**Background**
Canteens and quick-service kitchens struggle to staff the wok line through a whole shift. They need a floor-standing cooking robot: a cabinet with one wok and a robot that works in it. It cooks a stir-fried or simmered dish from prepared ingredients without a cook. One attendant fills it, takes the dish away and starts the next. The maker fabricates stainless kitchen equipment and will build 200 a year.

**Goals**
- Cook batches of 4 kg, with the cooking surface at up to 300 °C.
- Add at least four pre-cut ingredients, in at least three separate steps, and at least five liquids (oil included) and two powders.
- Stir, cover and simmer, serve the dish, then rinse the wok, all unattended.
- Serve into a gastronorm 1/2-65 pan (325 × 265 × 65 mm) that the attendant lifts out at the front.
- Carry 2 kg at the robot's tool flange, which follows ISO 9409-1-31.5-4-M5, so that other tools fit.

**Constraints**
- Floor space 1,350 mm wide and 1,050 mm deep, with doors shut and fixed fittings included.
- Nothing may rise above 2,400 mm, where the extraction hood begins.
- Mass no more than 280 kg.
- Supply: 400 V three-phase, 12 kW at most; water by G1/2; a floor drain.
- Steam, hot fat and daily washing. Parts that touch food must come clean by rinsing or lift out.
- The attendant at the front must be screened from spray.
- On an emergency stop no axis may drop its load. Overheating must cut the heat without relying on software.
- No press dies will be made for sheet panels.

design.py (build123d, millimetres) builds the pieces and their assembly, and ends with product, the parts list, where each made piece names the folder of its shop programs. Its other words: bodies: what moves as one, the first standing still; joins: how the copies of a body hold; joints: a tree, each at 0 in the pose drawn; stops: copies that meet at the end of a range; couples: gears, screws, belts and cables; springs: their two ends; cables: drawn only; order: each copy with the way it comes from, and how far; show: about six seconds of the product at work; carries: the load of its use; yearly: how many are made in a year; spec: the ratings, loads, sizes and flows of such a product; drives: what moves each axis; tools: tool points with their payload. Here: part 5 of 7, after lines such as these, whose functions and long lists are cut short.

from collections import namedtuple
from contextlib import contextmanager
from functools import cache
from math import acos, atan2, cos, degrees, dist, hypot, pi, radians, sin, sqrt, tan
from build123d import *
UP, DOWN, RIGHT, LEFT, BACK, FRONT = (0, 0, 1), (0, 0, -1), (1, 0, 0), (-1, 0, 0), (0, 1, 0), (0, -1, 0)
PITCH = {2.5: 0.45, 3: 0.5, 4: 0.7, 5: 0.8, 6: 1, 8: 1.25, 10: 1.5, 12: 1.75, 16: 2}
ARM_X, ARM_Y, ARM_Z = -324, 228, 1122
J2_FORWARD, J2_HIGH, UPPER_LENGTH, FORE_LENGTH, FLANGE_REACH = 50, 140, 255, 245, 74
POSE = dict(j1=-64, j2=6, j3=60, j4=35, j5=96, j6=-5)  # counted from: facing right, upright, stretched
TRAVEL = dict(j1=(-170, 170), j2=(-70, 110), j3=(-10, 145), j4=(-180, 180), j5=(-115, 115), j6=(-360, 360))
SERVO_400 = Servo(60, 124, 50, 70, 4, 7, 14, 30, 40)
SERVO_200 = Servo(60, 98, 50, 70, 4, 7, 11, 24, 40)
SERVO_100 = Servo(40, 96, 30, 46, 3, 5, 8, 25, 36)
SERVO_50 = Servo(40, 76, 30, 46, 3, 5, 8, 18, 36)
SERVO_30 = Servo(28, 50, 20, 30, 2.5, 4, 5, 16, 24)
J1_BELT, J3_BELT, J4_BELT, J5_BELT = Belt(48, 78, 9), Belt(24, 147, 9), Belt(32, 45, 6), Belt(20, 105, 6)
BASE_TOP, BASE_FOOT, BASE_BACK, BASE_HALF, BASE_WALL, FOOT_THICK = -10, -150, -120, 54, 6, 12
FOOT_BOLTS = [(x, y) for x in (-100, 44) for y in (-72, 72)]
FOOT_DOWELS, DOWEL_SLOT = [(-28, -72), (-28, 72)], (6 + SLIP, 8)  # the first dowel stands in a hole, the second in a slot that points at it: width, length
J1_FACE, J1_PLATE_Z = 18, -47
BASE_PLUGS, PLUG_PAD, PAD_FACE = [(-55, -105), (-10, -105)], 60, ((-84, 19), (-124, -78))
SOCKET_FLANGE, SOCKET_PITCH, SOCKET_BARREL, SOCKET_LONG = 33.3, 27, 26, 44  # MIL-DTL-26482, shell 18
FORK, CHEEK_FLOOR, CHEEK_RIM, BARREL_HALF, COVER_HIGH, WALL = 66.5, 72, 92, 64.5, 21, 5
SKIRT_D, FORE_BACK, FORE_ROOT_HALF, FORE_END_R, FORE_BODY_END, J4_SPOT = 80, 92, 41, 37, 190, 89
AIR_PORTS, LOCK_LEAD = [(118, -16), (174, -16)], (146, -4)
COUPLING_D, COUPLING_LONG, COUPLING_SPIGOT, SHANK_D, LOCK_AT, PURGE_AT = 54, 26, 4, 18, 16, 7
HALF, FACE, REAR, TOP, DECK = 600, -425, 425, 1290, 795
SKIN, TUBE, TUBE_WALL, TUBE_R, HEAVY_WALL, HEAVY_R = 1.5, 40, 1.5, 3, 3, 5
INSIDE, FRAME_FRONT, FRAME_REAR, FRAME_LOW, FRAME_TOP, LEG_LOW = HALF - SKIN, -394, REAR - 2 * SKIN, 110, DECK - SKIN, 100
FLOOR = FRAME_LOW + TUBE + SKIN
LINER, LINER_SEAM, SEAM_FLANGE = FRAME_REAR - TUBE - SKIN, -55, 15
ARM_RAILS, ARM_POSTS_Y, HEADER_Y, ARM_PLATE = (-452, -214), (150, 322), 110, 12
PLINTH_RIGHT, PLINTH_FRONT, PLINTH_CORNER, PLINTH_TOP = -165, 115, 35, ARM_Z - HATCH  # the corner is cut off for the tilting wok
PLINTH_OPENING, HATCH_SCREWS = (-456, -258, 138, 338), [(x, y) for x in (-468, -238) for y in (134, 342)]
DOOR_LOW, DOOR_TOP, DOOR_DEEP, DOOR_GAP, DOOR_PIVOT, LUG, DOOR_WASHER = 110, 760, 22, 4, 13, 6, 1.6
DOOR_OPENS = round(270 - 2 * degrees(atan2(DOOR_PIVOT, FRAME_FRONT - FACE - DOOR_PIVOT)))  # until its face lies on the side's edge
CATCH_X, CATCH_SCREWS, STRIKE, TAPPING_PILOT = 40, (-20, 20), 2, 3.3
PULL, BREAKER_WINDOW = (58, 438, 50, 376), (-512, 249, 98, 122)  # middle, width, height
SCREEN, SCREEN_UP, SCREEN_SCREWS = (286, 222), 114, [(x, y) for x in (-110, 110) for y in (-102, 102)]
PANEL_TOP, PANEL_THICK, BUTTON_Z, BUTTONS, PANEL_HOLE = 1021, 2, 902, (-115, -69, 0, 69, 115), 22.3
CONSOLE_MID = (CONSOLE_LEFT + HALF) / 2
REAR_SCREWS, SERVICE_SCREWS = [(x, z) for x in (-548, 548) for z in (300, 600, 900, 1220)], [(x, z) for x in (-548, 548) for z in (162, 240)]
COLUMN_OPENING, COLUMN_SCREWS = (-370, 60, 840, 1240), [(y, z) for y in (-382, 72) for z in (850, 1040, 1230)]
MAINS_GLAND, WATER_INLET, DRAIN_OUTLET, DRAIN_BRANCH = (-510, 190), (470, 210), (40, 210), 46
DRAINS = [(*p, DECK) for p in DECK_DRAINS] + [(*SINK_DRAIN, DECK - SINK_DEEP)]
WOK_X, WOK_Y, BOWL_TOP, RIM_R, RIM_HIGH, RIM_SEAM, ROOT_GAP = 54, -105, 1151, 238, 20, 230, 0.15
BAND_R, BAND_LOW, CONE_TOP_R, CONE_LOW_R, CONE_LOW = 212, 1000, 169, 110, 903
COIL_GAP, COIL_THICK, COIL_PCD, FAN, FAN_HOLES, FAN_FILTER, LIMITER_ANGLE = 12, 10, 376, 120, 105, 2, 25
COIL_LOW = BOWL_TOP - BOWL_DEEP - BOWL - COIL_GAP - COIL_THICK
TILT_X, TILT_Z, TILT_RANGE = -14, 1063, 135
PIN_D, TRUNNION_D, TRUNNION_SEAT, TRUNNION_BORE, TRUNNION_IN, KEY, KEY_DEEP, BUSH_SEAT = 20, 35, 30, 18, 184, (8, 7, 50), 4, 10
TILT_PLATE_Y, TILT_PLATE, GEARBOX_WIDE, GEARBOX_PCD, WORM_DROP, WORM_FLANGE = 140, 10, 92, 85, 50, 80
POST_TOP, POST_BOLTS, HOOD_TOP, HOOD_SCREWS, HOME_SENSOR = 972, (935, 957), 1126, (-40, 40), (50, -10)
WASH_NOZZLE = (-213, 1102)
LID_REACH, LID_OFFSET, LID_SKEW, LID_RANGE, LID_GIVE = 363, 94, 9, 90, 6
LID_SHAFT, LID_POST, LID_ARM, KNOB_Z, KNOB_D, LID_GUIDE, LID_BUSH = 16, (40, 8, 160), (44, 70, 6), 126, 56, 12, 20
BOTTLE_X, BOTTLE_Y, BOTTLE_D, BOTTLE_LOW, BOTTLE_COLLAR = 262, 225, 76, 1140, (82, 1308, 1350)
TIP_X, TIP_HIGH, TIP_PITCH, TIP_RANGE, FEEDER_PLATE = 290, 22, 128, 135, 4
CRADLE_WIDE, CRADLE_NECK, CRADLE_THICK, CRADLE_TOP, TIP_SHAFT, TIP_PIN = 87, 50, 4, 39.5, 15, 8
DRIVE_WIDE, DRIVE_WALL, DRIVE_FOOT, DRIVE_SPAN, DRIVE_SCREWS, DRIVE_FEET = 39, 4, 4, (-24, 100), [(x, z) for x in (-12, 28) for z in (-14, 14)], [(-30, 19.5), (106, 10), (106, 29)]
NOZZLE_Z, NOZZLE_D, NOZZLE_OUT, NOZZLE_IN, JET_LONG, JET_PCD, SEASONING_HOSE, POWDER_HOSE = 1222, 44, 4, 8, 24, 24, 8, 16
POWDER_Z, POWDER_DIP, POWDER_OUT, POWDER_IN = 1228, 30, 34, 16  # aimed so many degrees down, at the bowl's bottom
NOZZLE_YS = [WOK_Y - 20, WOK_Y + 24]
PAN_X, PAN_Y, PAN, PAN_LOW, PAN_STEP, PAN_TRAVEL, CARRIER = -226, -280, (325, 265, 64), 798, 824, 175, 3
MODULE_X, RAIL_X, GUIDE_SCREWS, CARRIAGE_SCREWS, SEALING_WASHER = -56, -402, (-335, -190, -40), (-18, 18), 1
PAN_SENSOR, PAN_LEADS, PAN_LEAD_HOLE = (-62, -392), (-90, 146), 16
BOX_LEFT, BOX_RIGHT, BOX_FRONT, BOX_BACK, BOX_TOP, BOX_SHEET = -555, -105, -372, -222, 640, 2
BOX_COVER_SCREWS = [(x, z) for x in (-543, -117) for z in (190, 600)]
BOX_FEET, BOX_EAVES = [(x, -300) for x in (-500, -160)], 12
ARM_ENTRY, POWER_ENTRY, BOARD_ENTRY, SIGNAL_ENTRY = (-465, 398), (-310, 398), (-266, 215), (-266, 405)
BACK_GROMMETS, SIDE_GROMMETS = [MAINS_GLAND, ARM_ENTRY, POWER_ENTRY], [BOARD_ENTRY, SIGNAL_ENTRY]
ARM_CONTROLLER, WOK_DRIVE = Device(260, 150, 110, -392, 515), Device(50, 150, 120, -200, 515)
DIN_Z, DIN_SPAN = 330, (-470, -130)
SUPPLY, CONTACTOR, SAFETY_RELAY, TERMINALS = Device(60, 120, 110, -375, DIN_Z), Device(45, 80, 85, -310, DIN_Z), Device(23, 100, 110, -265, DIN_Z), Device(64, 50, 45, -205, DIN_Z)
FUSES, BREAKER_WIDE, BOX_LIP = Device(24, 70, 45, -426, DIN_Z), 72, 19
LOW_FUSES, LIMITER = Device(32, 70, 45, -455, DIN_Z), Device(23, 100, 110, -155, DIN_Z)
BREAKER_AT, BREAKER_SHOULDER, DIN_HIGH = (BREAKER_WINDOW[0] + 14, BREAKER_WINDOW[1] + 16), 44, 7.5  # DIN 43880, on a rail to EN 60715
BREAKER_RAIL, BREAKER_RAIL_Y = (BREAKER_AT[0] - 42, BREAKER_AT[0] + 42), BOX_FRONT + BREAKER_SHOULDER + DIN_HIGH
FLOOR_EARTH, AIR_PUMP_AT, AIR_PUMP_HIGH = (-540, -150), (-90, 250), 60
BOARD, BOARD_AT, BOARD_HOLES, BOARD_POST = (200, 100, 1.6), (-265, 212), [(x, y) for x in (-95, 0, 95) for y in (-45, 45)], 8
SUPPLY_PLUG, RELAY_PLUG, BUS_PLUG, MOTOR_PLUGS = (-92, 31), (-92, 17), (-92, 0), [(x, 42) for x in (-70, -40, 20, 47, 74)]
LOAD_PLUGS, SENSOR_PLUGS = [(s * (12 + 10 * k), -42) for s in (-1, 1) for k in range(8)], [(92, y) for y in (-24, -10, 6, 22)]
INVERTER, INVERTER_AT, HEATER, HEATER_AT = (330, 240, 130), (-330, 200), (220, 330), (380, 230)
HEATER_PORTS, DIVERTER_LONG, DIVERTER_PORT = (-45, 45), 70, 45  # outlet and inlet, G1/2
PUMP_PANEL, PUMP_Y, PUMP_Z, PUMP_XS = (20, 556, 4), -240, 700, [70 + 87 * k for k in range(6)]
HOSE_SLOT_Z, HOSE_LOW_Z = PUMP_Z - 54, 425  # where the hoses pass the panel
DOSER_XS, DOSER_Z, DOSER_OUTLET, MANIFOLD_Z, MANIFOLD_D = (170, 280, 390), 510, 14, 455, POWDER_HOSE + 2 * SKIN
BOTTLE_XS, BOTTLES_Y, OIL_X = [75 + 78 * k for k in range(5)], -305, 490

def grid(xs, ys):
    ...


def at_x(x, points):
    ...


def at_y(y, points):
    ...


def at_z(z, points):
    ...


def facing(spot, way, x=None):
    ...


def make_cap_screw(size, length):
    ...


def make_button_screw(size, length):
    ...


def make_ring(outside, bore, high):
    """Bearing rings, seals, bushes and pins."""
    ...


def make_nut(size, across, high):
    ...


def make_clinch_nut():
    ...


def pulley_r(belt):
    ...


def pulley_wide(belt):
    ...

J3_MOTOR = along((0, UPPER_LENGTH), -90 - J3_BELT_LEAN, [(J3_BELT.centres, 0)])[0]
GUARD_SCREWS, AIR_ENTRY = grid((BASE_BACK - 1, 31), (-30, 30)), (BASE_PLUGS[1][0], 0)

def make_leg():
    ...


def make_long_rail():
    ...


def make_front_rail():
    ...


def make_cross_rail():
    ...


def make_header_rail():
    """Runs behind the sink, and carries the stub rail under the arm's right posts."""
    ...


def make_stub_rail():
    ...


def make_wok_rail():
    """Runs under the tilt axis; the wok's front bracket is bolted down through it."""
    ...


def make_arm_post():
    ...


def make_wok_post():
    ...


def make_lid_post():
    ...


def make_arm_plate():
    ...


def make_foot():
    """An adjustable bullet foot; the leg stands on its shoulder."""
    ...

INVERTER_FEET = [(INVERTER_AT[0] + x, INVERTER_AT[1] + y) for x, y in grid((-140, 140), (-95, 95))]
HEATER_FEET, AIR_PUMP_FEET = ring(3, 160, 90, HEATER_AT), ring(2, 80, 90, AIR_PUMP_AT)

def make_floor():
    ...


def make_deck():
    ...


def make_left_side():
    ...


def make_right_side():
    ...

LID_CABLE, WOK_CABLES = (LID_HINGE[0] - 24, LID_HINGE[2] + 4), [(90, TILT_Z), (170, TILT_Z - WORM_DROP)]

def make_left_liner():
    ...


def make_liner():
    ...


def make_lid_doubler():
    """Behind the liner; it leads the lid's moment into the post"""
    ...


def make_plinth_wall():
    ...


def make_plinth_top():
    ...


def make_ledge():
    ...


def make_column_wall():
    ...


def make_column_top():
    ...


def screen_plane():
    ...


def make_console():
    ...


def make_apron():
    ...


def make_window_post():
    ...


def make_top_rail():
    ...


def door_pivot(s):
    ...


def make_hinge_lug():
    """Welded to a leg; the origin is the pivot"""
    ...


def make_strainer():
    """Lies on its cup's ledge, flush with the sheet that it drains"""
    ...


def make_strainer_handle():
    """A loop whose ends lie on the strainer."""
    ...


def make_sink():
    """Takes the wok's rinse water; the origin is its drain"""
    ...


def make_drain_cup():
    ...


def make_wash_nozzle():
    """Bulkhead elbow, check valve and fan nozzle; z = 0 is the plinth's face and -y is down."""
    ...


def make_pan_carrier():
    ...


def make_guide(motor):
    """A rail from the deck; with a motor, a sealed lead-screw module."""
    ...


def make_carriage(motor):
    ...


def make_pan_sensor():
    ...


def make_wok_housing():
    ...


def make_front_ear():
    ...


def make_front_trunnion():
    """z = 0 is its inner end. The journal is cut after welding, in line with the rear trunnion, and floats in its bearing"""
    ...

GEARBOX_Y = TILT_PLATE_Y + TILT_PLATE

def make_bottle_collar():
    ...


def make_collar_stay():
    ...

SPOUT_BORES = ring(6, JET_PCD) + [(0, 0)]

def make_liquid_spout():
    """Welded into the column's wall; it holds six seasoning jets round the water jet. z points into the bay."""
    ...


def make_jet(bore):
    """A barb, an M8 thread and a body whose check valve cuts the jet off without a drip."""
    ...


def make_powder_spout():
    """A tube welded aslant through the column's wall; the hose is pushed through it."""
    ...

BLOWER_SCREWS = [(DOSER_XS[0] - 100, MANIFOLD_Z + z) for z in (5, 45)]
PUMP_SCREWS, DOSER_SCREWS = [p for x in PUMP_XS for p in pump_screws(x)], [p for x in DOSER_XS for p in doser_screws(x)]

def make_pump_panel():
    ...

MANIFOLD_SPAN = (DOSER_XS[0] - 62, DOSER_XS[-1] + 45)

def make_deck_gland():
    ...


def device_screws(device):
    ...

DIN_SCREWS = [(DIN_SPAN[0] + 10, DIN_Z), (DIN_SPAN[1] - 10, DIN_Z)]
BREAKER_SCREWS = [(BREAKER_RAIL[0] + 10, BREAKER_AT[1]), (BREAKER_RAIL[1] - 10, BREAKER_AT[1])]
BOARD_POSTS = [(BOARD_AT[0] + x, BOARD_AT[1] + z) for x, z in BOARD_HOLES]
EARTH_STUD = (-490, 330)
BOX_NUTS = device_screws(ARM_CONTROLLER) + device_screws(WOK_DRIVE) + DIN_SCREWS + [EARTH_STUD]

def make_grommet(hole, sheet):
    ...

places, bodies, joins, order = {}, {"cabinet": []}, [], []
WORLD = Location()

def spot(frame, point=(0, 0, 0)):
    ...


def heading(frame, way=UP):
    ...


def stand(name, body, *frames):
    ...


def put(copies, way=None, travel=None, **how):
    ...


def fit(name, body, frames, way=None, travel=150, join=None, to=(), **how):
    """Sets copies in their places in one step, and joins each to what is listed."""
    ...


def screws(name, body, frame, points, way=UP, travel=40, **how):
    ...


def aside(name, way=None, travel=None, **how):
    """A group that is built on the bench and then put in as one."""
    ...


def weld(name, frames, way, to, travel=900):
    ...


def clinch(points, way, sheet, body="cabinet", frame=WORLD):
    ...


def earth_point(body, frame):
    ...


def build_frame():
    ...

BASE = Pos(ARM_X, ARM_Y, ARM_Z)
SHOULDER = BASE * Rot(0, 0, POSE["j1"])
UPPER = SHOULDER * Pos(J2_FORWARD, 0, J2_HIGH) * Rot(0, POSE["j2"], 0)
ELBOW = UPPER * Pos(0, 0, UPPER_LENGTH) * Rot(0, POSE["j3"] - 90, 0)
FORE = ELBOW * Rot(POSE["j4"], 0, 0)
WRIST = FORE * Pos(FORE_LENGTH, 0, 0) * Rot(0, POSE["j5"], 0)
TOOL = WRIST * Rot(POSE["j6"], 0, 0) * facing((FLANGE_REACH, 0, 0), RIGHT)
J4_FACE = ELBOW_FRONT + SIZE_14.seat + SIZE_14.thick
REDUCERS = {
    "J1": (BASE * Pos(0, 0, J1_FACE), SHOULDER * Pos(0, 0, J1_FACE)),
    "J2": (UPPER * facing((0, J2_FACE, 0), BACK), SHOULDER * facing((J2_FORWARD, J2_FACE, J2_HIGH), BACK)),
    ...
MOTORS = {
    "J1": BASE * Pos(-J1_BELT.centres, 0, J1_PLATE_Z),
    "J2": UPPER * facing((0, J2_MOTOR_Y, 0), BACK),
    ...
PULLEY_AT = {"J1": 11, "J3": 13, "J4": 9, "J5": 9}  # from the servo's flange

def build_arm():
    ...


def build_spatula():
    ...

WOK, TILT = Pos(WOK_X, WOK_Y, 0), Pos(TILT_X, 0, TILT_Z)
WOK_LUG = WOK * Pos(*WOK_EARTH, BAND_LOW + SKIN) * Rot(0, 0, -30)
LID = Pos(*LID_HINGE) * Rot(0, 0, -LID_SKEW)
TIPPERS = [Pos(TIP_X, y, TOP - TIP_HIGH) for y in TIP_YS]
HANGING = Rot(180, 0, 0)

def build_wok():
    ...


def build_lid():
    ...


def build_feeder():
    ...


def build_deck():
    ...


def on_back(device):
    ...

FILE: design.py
def build_base():
    wall = BOX_BACK - BOX_SHEET
    with aside("control box", FRONT, 300):
        fit("Control box", "cabinet", WORLD)
        screws("Board standoff", "cabinet", WORLD, at_y(BOX_BACK, BOARD_POSTS), FRONT, 200, join="press", to=["Control box-1"])
        clinch(at_y(BOX_BACK, BOX_NUTS), BACK, "Control box-1")
        clinch(at_y(BOX_FRONT + BOX_SHEET, BOX_COVER_SCREWS), BACK, "Control box-1")
        with aside("breaker bracket", DOWN, 160):
            fit("Breaker bracket", "cabinet", WORLD, join="weld", to=["Control box-1"])
            clinch(at_y(BREAKER_RAIL_Y + BOX_SHEET, BREAKER_SCREWS), BACK, "Breaker bracket-1")
        weld("Box bottom", Pos(0, 0, FLOOR), DOWN, ["Control box-1"], 30)
        clinch(at_z(FLOOR + BOX_SHEET, BOX_FEET), UP, "Box bottom-1")
        weld("Box top", Pos(0, 0, BOX_TOP), UP, ["Control box-1"], 30)
        screws("Grommet", "cabinet", WORLD, at_x(BOX_RIGHT, SIDE_GROMMETS), RIGHT, join="snap", to=["Control box-1"])
        screws("Grommet", "cabinet", WORLD, at_y(BOX_BACK, BACK_GROMMETS), BACK, join="snap", to=["Control box-1"])
        for name, device in (("Arm controller", ARM_CONTROLLER), ("Wok servo drive", WOK_DRIVE)):
            fit(name, "cabinet", on_back(device), FRONT, 200)
            screws("Button screw M4x8", "cabinet", WORLD, at_y(wall - 3, device_screws(device)), FRONT, 200)
        fit("DIN rail", "cabinet", facing((sum(DIN_SPAN) / 2, wall, DIN_Z), FRONT), FRONT, 200)
        screws("Button screw M4x6", "cabinet", WORLD, at_y(wall - 1, DIN_SCREWS), FRONT, 200)
        earth_point("cabinet", facing((EARTH_STUD[0], wall, EARTH_STUD[1]), FRONT))
        for name, device in (("Fuse block", FUSES), ("Low-voltage fuse block", LOW_FUSES), ("Temperature limiter", LIMITER), ("Power supply", SUPPLY), ("Contactor", CONTACTOR), ("Safety relay", SAFETY_RELAY), ("Terminal block", TERMINALS)):
            fit(name, "cabinet", on_back(device), FRONT, 200, "snap", ["DIN rail-1"])
        fit("IO board", "cabinet", facing((BOARD_AT[0], BOX_BACK - BOARD_POST, BOARD_AT[1]), FRONT), FRONT, 200)
        screws("Screw M3x6", "cabinet", WORLD, at_y(BOX_BACK - BOARD_POST - BOARD[2], BOARD_POSTS), FRONT, 200)
        fit("Short DIN rail", "cabinet", facing((sum(BREAKER_RAIL) / 2, BREAKER_RAIL_Y, BREAKER_AT[1]), FRONT), path=[[0, -25, 0], [30, 0, 0], [0, -150, 0]])
        screws("Button screw M4x6", "cabinet", WORLD, at_y(BREAKER_RAIL_Y - 1, BREAKER_SCREWS), FRONT, 200)
        fit("Breaker", "cabinet", facing((BREAKER_AT[0], BOX_FRONT, BREAKER_AT[1]), FRONT), FRONT, 200, "snap", ["Short DIN rail-1"])
        fit("Box cover", "cabinet", WORLD, FRONT, 100)
        screws("Button screw M4x6", "cabinet", WORLD, at_y(BOX_FRONT - SKIN, BOX_COVER_SCREWS), FRONT)
    earth_point("cabinet", Pos(*FLOOR_EARTH, FLOOR))
    fit("Air pump", "cabinet", Pos(*AIR_PUMP_AT, FLOOR), BACK, 450)
    fit("Inverter", "cabinet", Pos(*INVERTER_AT, FLOOR), BACK, 450)
    with aside("water heater", BACK, 450):
        fit("Water heater", "cabinet", Pos(*HEATER_AT, FLOOR))
        screws("Diverter valve", "cabinet", Pos(*HEATER_AT, FLOOR), [(HEATER_PORTS[0], 0, HEATER[1] + 10)])
    screws("Button screw M5x8", "cabinet", WORLD, at_z(FLOOR - SKIN, INVERTER_FEET + HEATER_FEET + AIR_PUMP_FEET), DOWN)
    screws("Button screw M4x8", "cabinet", WORLD, at_z(FLOOR - SKIN, BOX_FEET), DOWN)
    screws("Pump", "cabinet", WORLD, at_y(PUMP_Y, [(x, PUMP_Z) for x in PUMP_XS]), FRONT, 350)
    screws("Button screw M4x8", "cabinet", WORLD, at_y(PUMP_Y - 3, PUMP_SCREWS), FRONT, 300)
    fit("Blower", "cabinet", facing((BLOWER_SCREWS[0][0], PUMP_Y, MANIFOLD_Z), FRONT), FRONT, 350)
    fit("Powder manifold", "cabinet", facing((MANIFOLD_SPAN[0], PUMP_Y - 50, MANIFOLD_Z), RIGHT), join="glue", to=["Blower-1"], path=[[20, 0, 0], [0, -300, 0]])
    fit("Powder doser", "cabinet", [facing((x, PUMP_Y, DOSER_Z), FRONT) for x in DOSER_XS], path=[[0, 0, 10], [0, -350, 0]])
    screws("Button screw M4x8", "cabinet", WORLD, at_y(PUMP_Y - 3, DOSER_SCREWS), FRONT, 300)
    screws("Button screw M4x8", "cabinet", WORLD, at_y(PUMP_Y + PUMP_PANEL[2], BLOWER_SCREWS), BACK, 600)
    fit("Seasoning bottle", "cabinet", [Pos(x, BOTTLES_Y, FLOOR) for x in BOTTLE_XS], FRONT, 250, "rests", ["Floor-1"])
    fit("Oil tank", "cabinet", Pos(OIL_X, BOTTLES_Y, FLOOR), FRONT, 250, "rests", ["Floor-1"])

def build_controls():
    screen, face = screen_plane().location, FACE - PANEL_THICK
    put(stand("Screen", "cabinet", screen) + stand("Screen glass", "cabinet", screen), heading(screen), 80)
    joins.append(["Screen glass-1", "Screen-1", "glue"])
    for x, y in SCREEN_SCREWS:
        screws("Button screw M4x6", "cabinet", screen, [(x, y, -SKIN)], DOWN, path=[heading(screen, (0, 0, -80)), [0, 0, -60], [400, 0, 0]])
    fit("Switch panel", "cabinet", WORLD, FRONT, 30, "glue", ["Console-1"])
    for x, (name, under, thick) in zip(BUTTONS, (("Pilot lamp", None, 0), ("Start button", None, 0), ("Emergency stop", "Stop guard", 2), ("Network socket", "Dust cap", 1), ("USB socket", None, 0))):
        frame = facing((CONSOLE_MID + x, face, BUTTON_Z), FRONT)
        if under:
            fit(under, "cabinet", frame, FRONT, 30)
        fit(name, "cabinet", frame * Pos(0, 0, thick), FRONT, 70)
        screws("Panel nut", "cabinet", WORLD, [(CONSOLE_MID + x, FACE + SKIN, BUTTON_Z)], BACK, path=[[0, 100, 0], [400, 0, 0]])


def build_doors():
    for s, side, fitting, (x, z, *_) in ((-1, "Left", "Breaker window", BREAKER_WINDOW), (1, "Right", "Door pull", PULL)):
        body, pivot = f"{side.lower()} door", door_pivot(s)
        catch = Pos(s * CATCH_X, FRAME_FRONT + TUBE / 2, FRAME_TOP - TUBE)
        fit("Door catch", "cabinet", catch, FRONT, 80)
        screws("Tapping screw", "cabinet", catch, at_z(-3, grid(CATCH_SCREWS, [0])), DOWN)
        fit("Door washer", "cabinet", [Pos(*pivot, DOOR_LOW - DOOR_WASHER), Pos(*pivot, DOOR_TOP)], FRONT, 60)
        with aside(body, FRONT, 80):
            leaf = fit(f"{side} door", body, WORLD)
            fit("Door strike", body, Pos(s * CATCH_X, FACE + SKIN, FRAME_TOP - TUBE), BACK, 40, "weld", [leaf])
            fit(fitting, body, facing((x, FACE, z), FRONT), FRONT, 40, "snap", [leaf])
        for level, way in ((DOOR_LOW - DOOR_WASHER, UP), (DOOR_TOP + DOOR_WASHER, DOWN)):
            screws("Pivot screw", "cabinet", WORLD, [(*pivot, level)], way, path=[[0, 0, (425 if s > 0 else 670) - level], [-s * 80, 0, 0], [0, 900, 0]])


def close_up():
    with aside("service panel", BACK, 150):
        fit("Service panel", "cabinet", WORLD)
        for name, nut, p in (("Mains gland", "Gland nut", MAINS_GLAND), ("Water inlet", "Water valve", WATER_INLET), ("Drain outlet", "Drain branch", DRAIN_OUTLET)):
            screws(name, "cabinet", WORLD, at_y(REAR, [p]), BACK)
            screws(nut, "cabinet", WORLD, at_y(REAR - SKIN, [p]), FRONT)
    screws("Tapping screw", "cabinet", WORLD, at_y(REAR, SERVICE_SCREWS), BACK)
    fit("Back panel", "cabinet", WORLD, BACK, 150)
    screws("Tapping screw", "cabinet", WORLD, at_y(REAR, REAR_SCREWS), BACK)
    fit("Column cover", "cabinet", WORLD, RIGHT, 60)
    screws("Button screw M4x6", "cabinet", WORLD, at_x(HALF + 1, COLUMN_SCREWS), RIGHT)
    fit("Side glass", "cabinet", WORLD, join="glue", to=["Left side-1"], path=[[20, 0, 0], [0, 0, 520]])
    fit("Front glass", "cabinet", WORLD, FRONT, 60, "glue", ["Window post-1", "Window post-2", "Apron-1"])
    fit("Window frame", "cabinet", WORLD, FRONT, 60, "glue", ["Front glass-1"])
    fit("Pan", "pan carrier", Pos(PAN_X, PAN_Y, PAN_LOW), join="rests", to=["Pan carrier-1"], path=[[0, 0, 30], [0, -320, 0]])
    bottle = Pos(BOTTLE_X, BOTTLE_Y, BOTTLE_LOW)
    with aside("dispenser", UP, 260):
        fit("Dispenser bottle", "cabinet", bottle, join="rests", to=["Bottle collar-1"])
        fit("Dispenser pump", "cabinet", bottle * Pos(0, 0, BOTTLE_COLLAR[2] - BOTTLE_LOW + 4), UP, 30)


build_frame()
build_deck()
fit("Arm dowel", "cabinet", [BASE * Pos(*p, BASE_FOOT - ARM_PLATE) for p in FOOT_DOWELS], UP, 400, "press", ["Arm plate-1"])
build_wok()
with aside("arm", UP, 400):
    build_arm()
screws("Screw M8x25", "cabinet", BASE, at_z(BASE_FOOT - ARM_PLATE, FOOT_BOLTS), DOWN, path=[[0, 0, -400], [0, 400, 0]])
UNDER_ARM, WAY_UNDER = BASE * Pos(0, 0, BASE_FOOT - ARM_PLATE), [[0, 0, -30], [35, 0, 0], [0, 0, -370], [0, 400, 0]]
with aside("belt guard", path=WAY_UNDER):
    fit("Belt guard", "cabinet", UNDER_ARM)
    screws("Hose grommet", "cabinet", UNDER_ARM, at_z(-SKIN, [AIR_ENTRY]), DOWN, join="snap", to=["Belt guard-1"])
screws("Button screw M4x8", "cabinet", UNDER_ARM, at_z(-SKIN, GUARD_SCREWS), DOWN, path=WAY_UNDER)
for corner in HATCH_SCREWS:
    screws("Button screw M4x6", "cabinet", WORLD, at_z(ARM_Z, [corner]), travel=12)
build_lid()
build_spatula()
build_base()
build_controls()
build_feeder()
build_doors()
close_up()


# ======== Cables and hoses


def on(body, frame, *points, beside=(0, 0, 0)):
    return [(body, (frame * Pos(*p) * Pos(*beside)).position) for p in points]


def fixed(*points, beside=(0, 0, 0)):
    return on("cabinet", WORLD, *points, beside=beside)


def lay(d, stations, finish="black rubber", bend=3.3):
    """A cable from station to station; its corners are rounded to so many diameters."""
    points = [p for _, p in stations]
    legs = [b - a for a, b in zip(points, points[1:])]
    needs = [0, *(bend * d * tan(radians(u.get_angle(v)) / 2) for u, v in zip(legs, legs[1:])), 0]
    shares = [min(1, leg.length / (a + b + 0.5)) for leg, a, b in zip(legs, needs, needs[1:])]
    cuts = [need * min(u, v) for need, u, v in zip(needs, [1] + shares, shares + [1])]
    through = []
    for k, leg in enumerate(legs):
        way = leg.normalized()
        ends = [(stations[k][0], points[k] + way * cuts[k]), (stations[k + 1][0], points[k + 1] - way * cuts[k + 1])]
        for body, p in ends:
            if not through or (p - Vector(through[-1][1])).length > 1:
                through.append([body, [round(v, 2) for v in p], [round(v, 3) for v in way]])
    cables.append({"d": d, "finish": finish, "through": through})


def lane(k, across=5, pitch=4.2):
    """How far the k-th cable of a loom lies beside its middle; seen along x, the loom is square."""
    a, b = ((v - (across - 1) / 2) * pitch for v in divmod(k, across))
    return a - b, b, a


def arm_way(k, until):
    """From a socket of the base through the hollow joints, as far as that joint; the loom twists inside each guide tube."""
    side, row = lane((1, 3, 4, 0, 7, 5, 8)[k], 3)[::-1], (-2.5 + k) * 4.2
    pair = lane(k % 4, 2)
    (x, z), y = J3_MOTOR, CHEEK_RIM + 6
    u, v = BASE_PLUGS[until > 3]
    round_servo = [(u, 36, v), (u + 20, 30, v)] * (until <= 3)
    stages = [
        on("cabinet", BASE, (u, PLUG_PAD - 8, v), beside=(side[0], 0, side[2]))
        + on("cabinet", BASE, *round_servo, (BASE_PLUGS[1][0], 0, v), (0, 0, -60), beside=side)
        + on("shoulder", SHOULDER, (0, 0, 50), (-4, -y, 50), beside=side),
        on("shoulder", SHOULDER, (J2_FORWARD, -y, J2_HIGH + 25), beside=(row, 0, 0))
        + on("upper arm", UPPER, (0, -58.5, 25.6), (0, -44, 33.6), (0, -26, 33.6), beside=(row, 0, 0)),
        on("upper arm", UPPER, (x, -27, z), (x, -y, z), (0, -y, UPPER_LENGTH), beside=side) + on("elbow", ELBOW, (-4, 0, 0), beside=pair),
        on("forearm", FORE, (FORE_BACK + 14, 0, 0), beside=pair),
    ]
    return sum(stages[: until - 1], [])


def into_box(stations, entry, beside):
    """Down beside the control box, through a drip loop and in by a grommet in its side."""
    (y, z), last = entry, stations[-1][1] - Vector(beside)
    return stations + fixed((RISER_X, last.Y, last.Z), (RISER_X, last.Y, z - 25), (RISER_X, y, z - 25), (BOX_RIGHT + 26, y, z), (BOX_RIGHT - 24, y, z), beside=beside)


def onto_plug(plug):
    u, v, face = BOARD_AT[0] + plug[0], BOARD_AT[1] + plug[1], BOX_BACK - BOARD_POST - BOARD[2]
    return fixed((u, face - 34, v), (u, face, v))


def to_board(k, plug, stations):
    lay(3, into_box(stations, BOARD_ENTRY, lane(k)) + onto_plug(plug))


def to_device(k, d, stations, x, z, finish="black rubber"):
    """Along the signal loom, over the rail's devices, and up or down onto the terminal at x and z."""
    beside = lane(k, 3, 7)
    y, level = SIGNAL_ENTRY[0] + beside[1], SIGNAL_ENTRY[1] + beside[2]
    trunk = down_the_column(stations, beside, TRUNK_Y + 32)
    lay(d, into_box(trunk, SIGNAL_ENTRY, beside) + fixed((x, y, level), (x, y, z)), finish)


def down_the_column(stations, beside, trunk_y):
    """From a lead's last place in the column to a trunk under the deck."""
    last = stations[-1][1]
    y = 300 if last.Y > LINER else -130
    return stations + fixed((TRUNK_X, y, last.Z - 70), (TRUNK_X, y, TRUNK_Z), (TRUNK_X - 60, trunk_y, TRUNK_Z), beside=beside)


def column_to_board(k, plug, stations):
    to_board(k, plug, down_the_column(stations, lane(k), TRUNK_Y))


def behind_liner(hole, beside=(0, 0, 0)):
    x, z = hole
    return fixed((x, LINER - 30, z), (x, LINER + 22, z), (TRUNK_X, LINER + 22, z), beside=beside)


def through_trunnion(x, z):
    return on("wok", TILT, (x, WOK_Y + TRUNNION_IN - 12, z), (x, GEARBOX_Y + GEARBOX_WIDE + 5, z)) + on("cabinet", TILT, (x, 300, z))


def top_of(device):
    return device.z + device.high / 2


def foot_of(device):
    return device.z - device.high / 2


TRUNK_X, TRUNK_Y, TRUNK_Z, RISER_X = 440, -60, 690, -30
HOSE, AIR_HOSE, EARTH = "#e9e6dc plastic", "#f4f4f2 plastic", "#8fb81c plastic"
MAINS, LOW_VOLTAGE, SAFETY = "grey plastic", "#b3261e plastic", "#e8b414 plastic"

# Mains, 400 V 3N~ 25 A: gland, breaker, terminal block; the earth core goes to its own stud. Cabinet and wok have their own earth wires; the arm's is in its cables.
#   Through the contactor: inverter (8 kW, 12 A) and its coil; through contactor and fuses: water heater (230 V 9 A), arm controller (230 V 5 A), wok servo drive (230 V 2 A).
# 24 V 10 A from the power supply, ahead of the contactor, through four fuses: IO board (8 A), logic and brakes of both drives (4 A), panel computer (2 A), safety relay, limiter and contactor coil (1 A).
#   On the board a 2 A fuse feeds the standing rail; the switched rail comes back from a contact of the safety relay.
# 5 V 0.5 A from the board's converter, on the standing rail: its processor and the Hall encoders.
# Arm controller: two 32-core trunks to the base's sockets, J1 to J3 on one, J4 to J6 and the tool lock on the other. Inside the arm each servo has a sleeve of loose FEP cores:
#   phases and earth 4 x 0.25 mm2 (200 V; 1.6 A, 6 A peak at 200 W), brake and encoder 6 x 0.08 mm2.
# Wok servo drive: one hybrid cable to the tilt servo, 200 V, 8 A peak; the arm controller commands it over EtherCAT.
# IO board, switched rail: five H-bridges (2.9 A, one at a time) for the lid, the three tippers and the pan drive, each with its encoder and end switch input;
#   thirteen fused low-side outputs (0.5 A) for six pumps, three dosers, blower, water valve, diverter valve and tool lock (by way of the arm's cables).
#   Standing rail: three such outputs for wok fan, air pump and pilot lamp; 24 V inputs for the home switch, the pan sensor and the start button; a 5 V input for the wok's probe;
#   RS485 to the arm controller, which talks to the panel computer and the inverter.
# The emergency stop's two channels drop the safety relay: it opens the contactor, takes the drives' torque off, lets the brakes fall and cuts the switched rail.
#   It closes again only on the start button's second contact, which is in series with the contactor's mirror contact.
# The limiter has its own probe, and its contact is in the lead of the contactor's coil: at 320 C it cuts the heat without any program, and stays open until reset by hand.
cables = []


def wire_arm():
    for k, (x, z) in enumerate(BASE_PLUGS):
        y, u, v = LINER - 9, ARM_ENTRY[0] + 14 * k - 7, ARM_ENTRY[1]
        down = fixed((ARM_X + x, y, ARM_Z + z), (ARM_X + x, y, v + 60), (u, -60, v - 25), (u, BOX_BACK + 40, v), (u, -280, v), (u, -280, foot_of(ARM_CONTROLLER)))
        lay(12, on("cabinet", BASE, (x, PLUG_PAD + SOCKET_LONG - 2, z)) + down)
    x, z = BASE_PLUGS[0]
    lay(4, on("cabinet", BASE, (x - 6, PLUG_PAD - 8, z), (x - 12, SERVO_200.square / 2, z)))
    lay(4, arm_way(6, 2) + on("shoulder", SHOULDER, (J2_FORWARD, -CHEEK_RIM - 6, J2_HIGH)) + on("upper arm", MOTORS["J2"], (0, 0, -SERVO_200.length)))
    lay(4, arm_way(5, 3) + on("upper arm", MOTORS["J3"], (0, 9, -SERVO_100.length - 17), (0, 9, -SERVO_100.length)))
    lay(4, arm_way(4, 4)[:-1] + on("elbow", ELBOW, (-8, -10, -4), (-30, 0, -4), (-30, 0, SERVO_50.square / 2 - J4_BELT.centres)))
    lay(4, arm_way(3, 5) + on("forearm", FORE, (FORE_LENGTH - J5_BELT.centres - SERVO_50.square / 2, 2, 0)))
    lay(4, arm_way(0, 5) + on("forearm", FORE, (FORE_BACK + 18, -50, 0), (FORE_LENGTH, -50, 0)) + on("wrist", WRIST, (0, -SERVO_30.square / 2, 0)))
    top, (x, y) = FORE_ROOT_HALF, AIR_PORTS[1]
    lay(3, arm_way(1, 5) + on("forearm", FORE, (112, LOCK_LEAD[1], 24), (*LOCK_LEAD, 24), (*LOCK_LEAD, top + 24), (186, 4, top + 3), (246, 4, top - 4), (284, 2, top + 12))
        + on("wrist", WRIST, (-26, 14, 46), (2, 8, 38), (24, -4, 35), (36, 16, 34)) + on("tool", TOOL, (52, 4, -24), (38, 0, -6), (36, 0, LOCK_AT - 10)), bend=6)
    air = (*AIR_PUMP_AT, FLOOR + AIR_PUMP_HIGH - 8)
    to_board(22, LOAD_PLUGS[14], fixed((air[0], air[1] - 36, air[2] - 2), (air[0], air[1] - 36, 270), (air[0], -100, 270)))
    lay(4, fixed(air, (*AIR_PUMP_AT, 730), (ARM_X + AIR_ENTRY[0], ARM_Y, 730)) + arm_way(2, 5)[1:] + on("forearm", FORE, (112, -10, 22.2), (x, y, 22.2), (x, y, top - 6)), AIR_HOSE)
    lay(4, on("forearm", FORE, (x + 5, y, top + 12), (x + 34, y, top + 12), (FORE_LENGTH + 8, -14, top + 32))
        + on("wrist", WRIST, (-22, -24, 34), (16, -20, 36)) + on("tool", TOOL, (0, COUPLING_D / 2 + 12, -14), (0, COUPLING_D / 2 + 12, PURGE_AT - 5)), AIR_HOSE, bend=7)


def wire_wok():
    terminals, x = (*INVERTER_AT, FLOOR + INVERTER[2] + 18), TILT_X - WOK_X
    for s in (-1, 1):
        way = down_the_column(behind_liner(WOK_CABLES[0], (0, 0, 4 * s)), (4 * s - 30, 4 * s, 0), TRUNK_Y)[:-1]
        lay(6.5, on("wok", TILT, (0, WOK_Y + 151 + 3 * s, 3.4 * s)) + through_trunnion(0, 3.4 * s) + way + fixed((terminals[0], 300, TRUNK_Z), (*terminals[:2], TRUNK_Z - 100), terminals, beside=(12 * s, 0, 0)), "#c2571a plastic")
    probe = COIL_LOW - 12
    for k, s, plug, start in ((0, 1, SENSOR_PLUGS[0], [(0, 0, probe), (0, 0, probe - 16)]), (1, -1, LOAD_PLUGS[13], [(0, FAN / 2, CONE_LOW + 14), (0, FAN / 2 + 30, CONE_LOW + 14)])):
        inside = on("wok", WOK, *start, (x + 6 * s, 135, 1015), (x + 6 * s, 158, TILT_Z))
        column_to_board(k, plug, inside + through_trunnion(6 * s, 0) + behind_liner(WOK_CABLES[0], (8 * s, 4 * s, 10 * s)))
    inside = on("wok", places["Limiter probe"][0], (0, 0, -12), (0, 0, -28)) + on("wok", WOK, (x + 6, 140, 1020), (x + 6, 158, TILT_Z - 4))
    to_device(0, 3, inside + through_trunnion(6, -4) + behind_liner(WOK_CABLES[0], (10, -8, 0)), LIMITER.x, top_of(LIMITER))
    inside = on("wok", WOK_LUG, (0, 13, 3.3), (0, 40, 3.3)) + on("wok", WOK, (x - 6, 140, 1020), (x - 6, 158, TILT_Z - 4))
    to_device(2, 3, inside + through_trunnion(-6, -4) + behind_liner(WOK_CABLES[0], (-8, 8, 0)), TERMINALS.x + 25, top_of(TERMINALS), EARTH)
    x, z = TILT_X + HOME_SENSOR[0], TILT_Z + HOME_SENSOR[1]
    column_to_board(2, SENSOR_PLUGS[1], fixed((x, TILT_PLATE_Y + 14, z), (x, 270, z)) + behind_liner(WOK_CABLES[0], (0, 8, -14)))
    cap = spot(MOTORS["tilt"], (0, 0, 14 - SERVO_400.length))
    to_device(4, 7, fixed((cap[0], cap[1] + SERVO_400.cap / 2, cap[2])) + behind_liner(WOK_CABLES[1]), WOK_DRIVE.x + 14, foot_of(WOK_DRIVE))
    end, y = DRIVE_SPAN[1] - 18, DRIVE_WIDE / 2
    lead = on("cabinet", LID * Pos(-LID_POST[0] / 2 - 4, 0, 0) * Rot(0, 0, 90), (end, y, 4), (end + 26, y, 4))
    column_to_board(3, MOTOR_PLUGS[0], lead + behind_liner(LID_CABLE)[1:])


def wire_station():
    end, y = DRIVE_SPAN[1] - 18, CRADLE_WIDE / 2 + 1 + DRIVE_WIDE / 2
    for k, frame in enumerate(TIPPERS):
        column_to_board(4 + k, MOTOR_PLUGS[1 + k], on("cabinet", frame * HANGING, (end, y, 4), (end + 40, y, 4), (end + 40, y, 100)))
    x, y = PAN_LEADS
    to_board(7, MOTOR_PLUGS[4], fixed((MODULE_X, 100, DECK + 20), (MODULE_X, 112, DECK + 20), (x - 2, 112, DECK + 20), (x - 2, y, DECK + 20), (x - 2, y, TRUNK_Z), (MODULE_X, TRUNK_Y, TRUNK_Z)))
    u, v = PAN_SENSOR
    to_board(8, SENSOR_PLUGS[2], on("pan carrier", WORLD, (u + 10, v + 12, PAN_STEP + 10), (u + 18, v + 90, PAN_STEP + 10), (u + 20, v + 240, PAN_STEP + 4))
             + fixed((MODULE_X + 34, -60, DECK + 20), (MODULE_X + 34, 116, DECK + 20), (x + 2, 116, DECK + 20), (x + 2, y, DECK + 20), (x + 2, y, TRUNK_Z + 8), (MODULE_X - 14, TRUNK_Y, TRUNK_Z + 8)))
    for k, x in enumerate(PUMP_XS):
        to_board(9 + k, LOAD_PLUGS[k], fixed((x, PUMP_Y + 52, PUMP_Z + 4 * k - 10), (x, PUMP_Y + 70, PUMP_Z + 4 * k - 10)))
    for k, x in enumerate(DOSER_XS):
        to_board(15 + k, LOAD_PLUGS[6 + k], fixed((x, PUMP_Y - 145, DOSER_Z - 19), (x, PUMP_Y - 145, DOSER_Z - 36 - 4 * k)))
    x = BLOWER_SCREWS[0][0]
    to_board(18, LOAD_PLUGS[9], fixed((x, PUMP_Y - 60, MANIFOLD_Z + 65), (x, PUMP_Y - 60, MANIFOLD_Z + 85)))
    x, z = WATER_INLET
    to_board(19, LOAD_PLUGS[10], fixed((x, REAR - 40, z + 55), (x, REAR - 40, TRUNK_Z - 30)) + fixed((TRUNK_X - 60, TRUNK_Y, TRUNK_Z), beside=lane(19)))
    to_board(23, LOAD_PLUGS[11], on("cabinet", places["Diverter valve"][0], (-40, -10, 60), (-40, -10, 100)) + fixed((TRUNK_X - 150, TRUNK_Y, TRUNK_Z), beside=lane(23)))
    backs = [(CONSOLE_MID + x, FACE - PANEL_THICK + 39, BUTTON_Z) for x in BUTTONS]
    lead = lambda k, x=0: fixed(backs[k], (backs[k][0], -300, BUTTON_Z), beside=(x, 0, 0))
    column_to_board(20, LOAD_PLUGS[15], lead(0))
    column_to_board(21, SENSOR_PLUGS[3], lead(1, -3))
    to_device(1, 3, lead(1, 3), SAFETY_RELAY.x + 5, top_of(SAFETY_RELAY), SAFETY)  # reset
    to_device(3, 4, lead(2), SAFETY_RELAY.x - 5, top_of(SAFETY_RELAY), SAFETY)
    screen = screen_plane().location
    for p, x in zip(backs[3:], (60, 90)):
        lay(5, fixed(p, (p[0], -340, BUTTON_Z)) + on("cabinet", screen, (x, -60, -75), (x, -60, -38)))
    to_device(7, 6, on("cabinet", screen, (0, -60, -38), (0, -60, -140)), ARM_CONTROLLER.x + 110, foot_of(ARM_CONTROLLER))
    to_device(8, 4, on("cabinet", screen, (20, -60, -38), (20, -60, -140)), LOW_FUSES.x + 6, top_of(LOW_FUSES), LOW_VOLTAGE)


def wire_mains():
    wall, (x, z), (u, v) = BOX_BACK - BOX_SHEET, MAINS_GLAND, EARTH_STUD
    breaker, front, top = (BREAKER_AT[0], BOX_FRONT + 26), BOX_FRONT + 18, top_of(TERMINALS)
    lay(17, fixed((x, REAR + 120, z), (x, wall - 10, z)))
    lay(8, fixed((x, wall - 10, z), (*breaker, z), (*breaker, BREAKER_AT[1] - 42)), MAINS)
    lay(4, fixed((x, wall - 10, z), (x - 10, wall - 45, z), (x - 10, wall - 45, v + 50), (u, wall - 3.3, v + 50), (u, wall - 3.3, v + 13)), EARTH)
    lay(8, fixed((*breaker, BREAKER_AT[1] + 42), (*breaker, top + 18), (TERMINALS.x, breaker[1], top + 18), (TERMINALS.x, wall - 80, DIN_Z), (TERMINALS.x, wall - TERMINALS.deep, DIN_Z)), MAINS)
    for d, k, device, y in ((7, 0, CONTACTOR, -278), (5, 1, SUPPLY, -296)):
        start = TERMINALS.x + 14 * k
        lay(d, fixed((start, wall - 20, top), (start, wall - 20, 398 + 14 * k), (device.x, y, 398 + 14 * k), (device.x, y, top_of(device))), MAINS)
    out, (u, v), x, fused = wall - CONTACTOR.deep, POWER_ENTRY, FUSES.x, wall - FUSES.deep
    lay(8, fixed((u - 6, out, DIN_Z), (u - 6, front, DIN_Z), (u - 6, front, v), (u - 6, INVERTER_AT[1], v), (u - 6, INVERTER_AT[1], FLOOR + INVERTER[2] + 18)))
    lay(6, fixed((u - 17, -250, top_of(CONTACTOR)), (u - 17, -250, 410), (x, -250, 410), (x, -250, top_of(FUSES))), MAINS)
    lay(7, fixed((x, fused, DIN_Z - 14), (x, front - 8, DIN_Z - 14), (u + 6, front - 8, DIN_Z + 20), (u + 6, front - 8, v), (u + 6, -60, v), (200, 107, 240), (HEATER_AT[0] - 35, 107, 240)))
    lay(5, fixed((x + 7, fused, DIN_Z + 12), (x + 7, -310, DIN_Z + 12), (x + 7, -310, foot_of(ARM_CONTROLLER))), MAINS)
    lay(5, fixed((x + 7, fused, DIN_Z), (x + 7, front, DIN_Z), (x + 7, front, 416), (WOK_DRIVE.x, front, 416), (WOK_DRIVE.x, -310, 416), (WOK_DRIVE.x, -310, foot_of(WOK_DRIVE))), MAINS)
    x = TERMINALS.x - 24
    lay(4, fixed((x, wall - 20, top), (x, wall - 20, v - 11), (u, wall - 20, v - 11), (u, wall + 40, v - 11), (FLOOR_EARTH[0], -40, 260)) + on("cabinet", Pos(*FLOOR_EARTH, FLOOR), (0, 60, 3.3), (0, 13, 3.3)), EARTH)
    lay(4, fixed((x + 10, wall - 10, top), (x + 10, wall - 10, 420), (EARTH_STUD[0] + 4, wall - 10, 420), (EARTH_STUD[0] + 4, wall - 8, 365), (EARTH_STUD[0], wall - 3.3, EARTH_STUD[1] + 13)), EARTH)


def wire_controls():
    wall, under = BOX_BACK - BOX_SHEET, foot_of(ARM_CONTROLLER)
    relay, fused, x = wall - SAFETY_RELAY.deep, wall - LOW_FUSES.deep, LOW_FUSES.x
    # 24 V: from the supply to the fuses, and from these to the safety relay, the board and both drives
    lay(4, fixed((SUPPLY.x - 20, -242, top_of(SUPPLY)), (SUPPLY.x - 20, -242, 404), (x + 12, -242, 404), (x + 12, -242, top_of(LOW_FUSES))), LOW_VOLTAGE)
    lay(4, fixed((x + 12, fused, DIN_Z - 16), (x + 12, relay - 18, DIN_Z - 24), (SAFETY_RELAY.x, relay - 18, DIN_Z - 24), (SAFETY_RELAY.x, relay, DIN_Z - 24)), LOW_VOLTAGE)
    for device, u, y, plug in ((LOW_FUSES, x + 8, -250, SUPPLY_PLUG), (SAFETY_RELAY, SAFETY_RELAY.x, -295, RELAY_PLUG)):
        lay(4, fixed((u, y, foot_of(device)), (u, y, 250)) + onto_plug(plug), LOW_VOLTAGE)
    lay(4, fixed((x, fused, DIN_Z + 12), (x, -305, DIN_Z + 12), (x, -305, under)), LOW_VOLTAGE)
    lay(4, fixed((x + 6, fused, DIN_Z + 12), (x + 6, -322, DIN_Z + 12), (x + 6, -322, under - 16), (WOK_DRIVE.x - 15, -322, under - 16), (WOK_DRIVE.x - 15, -322, under)), LOW_VOLTAGE)
    # Safety: torque off at both drives; from the relay through the limiter to the contactor's coil
    for u, end in ((SAFETY_RELAY.x - 5, ARM_CONTROLLER.x + 90), (SAFETY_RELAY.x + 5, WOK_DRIVE.x - 15)):
        lay(3, fixed((u, -315, DIN_Z + 30), (u, -315, under - 16), (end, -290, under - 16), (end, -290, under)), SAFETY)
    lay(3, fixed((SAFETY_RELAY.x, relay, DIN_Z + 6), (SAFETY_RELAY.x, relay - 14, DIN_Z + 6), (LIMITER.x, relay - 14, DIN_Z + 6), (LIMITER.x, relay, DIN_Z + 6)), SAFETY)
    lay(3, fixed((LIMITER.x, relay, DIN_Z - 14), (LIMITER.x, relay - 14, DIN_Z - 14), (CONTACTOR.x + 16, relay - 14, DIN_Z - 14), (CONTACTOR.x + 16, wall - CONTACTOR.deep, DIN_Z - 14)), SAFETY)
    lay(3, fixed((SAFETY_RELAY.x, relay, DIN_Z - 4), (SAFETY_RELAY.x, relay - 14, DIN_Z - 4), (CONTACTOR.x + 16, relay - 14, DIN_Z - 4), (CONTACTOR.x + 16, wall - CONTACTOR.deep, DIN_Z - 4)), SAFETY)  # mirror contact
    # From the arm controller: the buses to the wok's drive, the board and the inverter, and the tool lock's lead
    u, v = ARM_CONTROLLER.x + ARM_CONTROLLER.wide / 2, WOK_DRIVE.x - WOK_DRIVE.wide / 2
    lay(5, fixed((u, -290, WOK_DRIVE.z), (v, -290, WOK_DRIVE.z)))
    for k, plug in enumerate((BUS_PLUG, LOAD_PLUGS[12])):
        lay(3, fixed((-436 + 6 * k, -280, under), (-436 + 6 * k, -280, 230)) + onto_plug(plug))
    u, v = POWER_ENTRY
    lay(3, fixed((u - 20, -270, under), (u - 6, -270, v + 9), (u, -200, v + 9), (INVERTER_AT[0] + 45, INVERTER_AT[1], v + 9), (INVERTER_AT[0] + 45, INVERTER_AT[1], FLOOR + INVERTER[2] + 18)))


def up_to_jet(k, low):
    """A hose's way up the column, from that level, onto the k-th jet's barb."""
    return fixed((505, -110, low), (505, -110, 1050), beside=lane(k, 3, SEASONING_HOSE + 1)[::-1]) + on("cabinet", places["Liquid spout"][0], (*SPOUT_BORES[k], -120), (*SPOUT_BORES[k], NOZZLE_OUT - JET_LONG))


def plumb():
    barb, y, behind = PUMP_Z - 26, PUMP_Y - 16, PUMP_Y + 40
    for k, (x, source) in enumerate(zip(PUMP_XS, [*BOTTLE_XS, OIL_X])):
        dip = fixed((source, BOTTLES_Y, FLOOR + 10), (source, BOTTLES_Y, HOSE_LOW_Z), (source, behind, HOSE_LOW_Z))
        lay(SEASONING_HOSE, dip + fixed((x - 10, behind, HOSE_SLOT_Z), (x - 10, y, HOSE_SLOT_Z), (x - 10, y, barb)), HOSE)
        low = 520 + 10 * k
        lay(SEASONING_HOSE, fixed((x + 10, y, barb), (x + 10, y, HOSE_SLOT_Z), (x + 10, behind + 14, HOSE_SLOT_Z), (x + 10, behind + 14, low)) + up_to_jet(k, low), HOSE)
    y = PUMP_Y - 50
    spout = on("cabinet", places["Powder spout"][0], (0, 0, -30), (0, 0, POWDER_IN + POWDER_OUT))
    level = spout[0][1].Z
    lay(POWDER_HOSE, fixed((MANIFOLD_SPAN[1] - 15, y, MANIFOLD_Z), (510, y, MANIFOLD_Z), (510, y, 900), (470, NOZZLE_YS[1], level - 130), (470, NOZZLE_YS[1], level)) + spout, HOSE)
    (x, z), (u, v), top = WATER_INLET, (HEATER_AT[0] + HEATER_PORTS[1], HEATER_AT[1]), FLOOR + HEATER[1] + 25
    lay(11, fixed((x, REAR - SKIN - 70, z), (x, 315, z), (x, 315, top + 60), (u, v, top + 60), (u, v, top)), "stainless steel")
    (x, z), diverter = WASH_NOZZLE, places["Diverter valve"][0]
    lay(8, on("cabinet", diverter, (0, 0, DIVERTER_LONG), (0, 0, 120)) + fixed((-270, 225, 610), (-270, 225, 900), (PLINTH_RIGHT - 13, 225, 900), (PLINTH_RIGHT - 13, 225, z), (x, 175, z), (x, PLINTH_FRONT + 14, z)), HOSE)
    lay(8, on("cabinet", diverter, (0, -25, DIVERTER_PORT), (0, -110, DIVERTER_PORT)) + up_to_jet(6, 600), HOSE)
    x, z = DRAIN_OUTLET
    for (u, v, level), socket, y in zip(DRAINS, (0, 1, -1), (70, 70, 140)):
        end = x + socket * DRAIN_BRANCH
        lay(36, fixed((u, v, level - 92), (u, v, level - 215), (end, y, z + 130), (end, 260, z), (end, REAR - 80, z)), "grey plastic", bend=3.1)


wire_arm()
wire_wok()
wire_station()
wire_mains()
wire_controls()
plumb()

# ======== What the pieces are, and how they move

STAINLESS, ALUMINIUM, CASTING = "stainless steel 304", "aluminium 6061-T6", "aluminium A356"
BRUSHED, POLISHED, WHITE, BLUE = "stainless steel", "chrome", "#dfe2e2 paint", "#1c3a96 paint"


def made(folder, material, finish, **more):
    return {"folder": folder, "material": material, "finish": finish, **more}


def bought(what, finish=None, grams=None, **more):
    return {"bought": what, **({"finish": finish} if finish else {}), **({"grams": grams} if grams else {}), **more}


def tapped(size, depth, spots, way=UP):
    return [{"male": False, "d": size, "pitch": PITCH[size], "from": list(p), "to": [a - depth * b for a, b in zip(p, way)]} for p in spots]


def male(d, pitch, length):
    return [{"male": True, "d": d, "pitch": pitch, "from": [0, 0, 0], "to": [0, 0, -length]}]


def female(d, pitch, length):
    return [{"male": False, "d": d, "pitch": pitch, "from": [0, 0, 0], "to": [0, 0, length]}]


def pulley_thread(belt, bore):
    return tapped(3, pulley_r(belt) - bore / 2, [(pulley_r(belt), 0, pulley_wide(belt) / 2)], RIGHT)


def hinge(name, on, moves, frame, axis=UP, span=None, **more):
    return {"name": name, "type": "hinge", "on": on, "moves": moves, "at": spot(frame), "axis": heading(frame, axis), **({"range": list(span)} if span else {}), **more}

# Joint, the link it stands on, the link it turns, its frame and axis, the link that holds its motor, ratio, rated and peak N m, degrees a second.
# Each torque is the lesser of what the servo gives through the ratio, at 0.7 to 0.8 efficiency, and what the reducer bears on average and at its peak.
# The shoulder's cheeks end J2's way back. While the spatula's lead and hose are plugged in, the controller keeps J6 within 120 degrees each way.
ARM_JOINTS = [
    ("J1", "cabinet", "shoulder", SHOULDER * Pos(0, 0, J1_FACE), UP, "cabinet", 100, 40, 82, 200),
    ("J2", "shoulder", "upper arm", UPPER, BACK, "upper arm", 100, 50, 107, 150),
    ("J3", "upper arm", "elbow", ELBOW, BACK, "upper arm", 100, 24, 54, 220),
    ("J4", "elbow", "forearm", FORE * Pos(J4_FACE, 0, 0), RIGHT, "elbow", 80, 7.8, 23, 300),
    ("J5", "forearm", "wrist", WRIST, BACK, "forearm", 100, 7, 11, 300),
    ("J6", "wrist", "tool", TOOL, UP, "wrist", 50, 3.5, 8.3, 450),
]
joints, couples, drives = [], [], []
for j, on, moves, frame, axis, holder, ratio, rated, peak, speed in ARM_JOINTS:
    cam = f"{j} input" if j in PULLEY_AT else f"{j} rotor"
    joints.append(hinge(j, on, moves, frame, axis, [end - POSE[j.lower()] for end in TRAVEL[j.lower()]]))
    joints.append(hinge(cam, holder, cam, REDUCERS[j][0], heading(REDUCERS[j][0].inverse() * frame, axis)))
    couples.append({"follows": cam, "drive": j, "ratio": -ratio if holder == on else ratio, "between": [f"{j} wave generator-1", f"{j} flexspline-1"], "unit": True})
    if j in PULLEY_AT:
        joints.append(hinge(f"{j} rotor", holder, f"{j} rotor", MOTORS[j]))
        couples.append({"follows": f"{j} rotor", "drive": cam, "between": [f"{j} motor pulley-1", f"{j} input pulley-1"], "belt": f"{j} belt-1"})
    drives.append({"joint": j, "by": [f"{j} servo-1", f"{j} rotor-1"], "rated": rated, "peak": peak, "speed": speed, "brake": j != "J6"})

joints += [
    hinge("tilt", "cabinet", "wok", TILT * Pos(0, WOK_Y, 0), FRONT, (0, TILT_RANGE)),
    hinge("tilt rotor", "cabinet", "tilt rotor", MOTORS["tilt"]),
    hinge("lid", "cabinet", "lid arm", LID, RIGHT, (-5, LID_RANGE)),
    {"name": "lid seat", "type": "slide", "on": "lid arm", "moves": "lid", "at": spot(LID, (0, 0, LID_REACH)), "axis": heading(LID, BACK), "range": [0, LID_GIVE]},
    *[hinge(f"tipper {k + 1}", "cabinet", f"cradle {k + 1}", frame, FRONT, (0, TIP_RANGE)) for k, frame in enumerate(TIPPERS)],
    {"name": "pan", "type": "slide", "on": "cabinet", "moves": "pan carrier", "at": [MODULE_X, PAN_Y, DECK + 10], "axis": list(BACK), "range": [0, PAN_TRAVEL]},
    *[hinge(f"{side} door", "cabinet", f"{side} door", Pos(*door_pivot(s), DOOR_LOW), (0, 0, s), (0, DOOR_OPENS), holds_by=[f"Door catch-{k}", f"Door strike-{k}"]) for side, s, k in (("left", -1, 1), ("right", 1, 2))],
]
couples.append({"follows": "tilt rotor", "drive": "tilt", "ratio": 100, "between": ["Gearbox worm-1", "Gearbox wheel-1"], "unit": True})
drives += [
    {"joint": "tilt", "by": ["Tilt servo-1", "Tilt rotor-1"], "rated": 60, "peak": 110, "speed": 30, "brake": True},
    {"joint": "lid", "by": ["Gearmotor-1", "Gearmotor shaft-1"], "rated": 10, "peak": 16, "speed": 45},
    *[{"joint": f"tipper {k + 1}", "by": [f"Gearmotor-{k + 2}", f"Gearmotor shaft-{k + 2}"], "rated": 10, "peak": 16, "speed": 90} for k in range(3)],
    {"joint": "pan", "by": ["Pan drive-1", "Pan drive carriage-1"], "rated": 120, "peak": 240, "speed": 80},
]

SERVING = 95  # here the wok's lip is over the pan; with the pan away, it pours rinse water into the sink
# The arm's angles at work.
PARKED, OVER_WOK = (-112, 8, 58, 4, 100, -60), (-47, 9, 62, 1, 89, -31)
STIRRING = [(-47, 37, 59, -6, 90, -47), (-44, 38, 57, 4, 88, -70), (-48, 33, 76, 16, 53, -57), (-41, 32, 74, -10, 59, 27), (-47, 37, 59, -6, 90, -47)]


def arm_at(*angles):
    return {j.upper(): angle - POSE[j] for j, angle in zip(POSE, angles)}


if __name__ == "__main__":
    assembly = Compound(children=[
        *[place * make_leg() for place in places["Leg"]],  # Leg
        *[place * make_long_rail() for place in places["Long rail"]],  # Long rail
        *[place * make_cross_rail() for place in places["Cross rail"]],  # Cross rail
        places["Floor"][0] * make_floor(),  # Floor-1
        *[place * make_clinch_nut() for place in places["Clinch nut"]],  # Clinch nut
        places["Pump panel"][0] * make_pump_panel(),  # Pump panel-1
        places["Front rail"][0] * make_front_rail(),  # Front rail-1
        places["Wok rail"][0] * make_wok_rail(),  # Wok rail-1
        places["Header rail"][0] * make_header_rail(),  # Header rail-1
        places["Stub rail"][0] * make_stub_rail(),  # Stub rail-1
        *[place * make_arm_post() for place in places["Arm post"]],  # Arm post
        places["Wok post"][0] * make_wok_post(),  # Wok post-1
        places["Lid post"][0] * make_lid_post(),  # Lid post-1
        *[place * make_hinge_lug() for place in places["Hinge lug"]],  # Hinge lug
        places["Deck"][0] * make_deck(),  # Deck-1
        places["Sink"][0] * make_sink(),  # Sink-1
        *[place * make_drain_cup() for place in places["Drain cup"]],  # Drain cup
        places["Arm plate"][0] * make_arm_plate(),  # Arm plate-1
        places["Liner"][0] * make_liner(),  # Liner-1
        places["Left liner"][0] * make_left_liner(),  # Left liner-1
        places["Lid doubler"][0] * make_lid_doubler(),  # Lid doubler-1
        places["Plinth wall"][0] * make_plinth_wall(),  # Plinth wall-1
        places["Plinth top"][0] * make_plinth_top(),  # Plinth top-1
        places["Ledge"][0] * make_ledge(),  # Ledge-1
        places["Column wall"][0] * make_column_wall(),  # Column wall-1
        places["Liquid spout"][0] * make_liquid_spout(),  # Liquid spout-1
        places["Powder spout"][0] * make_powder_spout(),  # Powder spout-1
        places["Left side"][0] * make_left_side(),  # Left side-1
        places["Right side"][0] * make_right_side(),  # Right side-1
        places["Apron"][0] * make_apron(),  # Apron-1
        places["Console"][0] * make_console(),  # Console-1
        places["Column top"][0] * make_column_top(),  # Column top-1
        *[place * make_window_post() for place in places["Window post"]],  # Window post
        places["Top rail"][0] * make_top_rail(),  # Top rail-1
        places["Collar stay"][0] * make_collar_stay(),  # Collar stay-1
        places["Bottle collar"][0] * make_bottle_collar(),  # Bottle collar-1
        *[place * make_foot() for place in places["Foot"]],  # Foot
        *[place * make_grommet(40, BOX_SHEET) for place in places["Grommet"]],  # Grommet
        places["Deck gland"][0] * make_deck_gland(),  # Deck gland-1
        places["Deck gland nut"][0] * make_nut(16, 20, 5),  # Deck gland nut-1
        places["Pan drive"][0] * make_guide(True),  # Pan drive-1
        places["Pan drive carriage"][0] * make_carriage(True),  # Pan drive carriage-1
        *[place * make_ring(10, 5.2, SEALING_WASHER) for place in places["Sealing washer"]],  # Sealing washer
        *[place * make_button_screw(5, 8) for place in places["Button screw M5x8"]],  # Button screw M5x8
        places["Pan rail"][0] * make_guide(False),  # Pan rail-1
        places["Pan rail carriage"][0] * make_carriage(False),  # Pan rail carriage-1
        places["Pan carrier"][0] * make_pan_carrier(),  # Pan carrier-1
        places["Pan sensor"][0] * make_pan_sensor(),  # Pan sensor-1
        *[place * make_button_screw(4, 8) for place in places["Button screw M4x8"]],  # Button screw M4x8
        *[place * make_cap_screw(5, 10) for place in places["Screw M5x10"]],  # Screw M5x10
        *[place * make_strainer() for place in places["Strainer"]],  # Strainer
        *[place * make_strainer_handle() for place in places["Strainer handle"]],  # Strainer handle
        places["Wash nozzle"][0] * make_wash_nozzle(),  # Wash nozzle-1
        places["Wash nozzle nut"][0] * make_nut(13.16, 17, 5),  # Wash nozzle nut-1
        places["Water jet"][0] * make_jet(3),  # Water jet-1
        *[place * make_jet(2) for place in places["Seasoning jet"]],  # Seasoning jet
        *[place * make_ring(6, 0, 20) for place in places["Arm dowel"]],  # Arm dowel
        places["Wok housing"][0] * make_wok_housing(),  # Wok housing-1
        places["Front ear"][0] * make_front_ear(),  # Front ear-1
        places["Front trunnion"][0] * make_front_trunnion(),  # Front trunnion-1
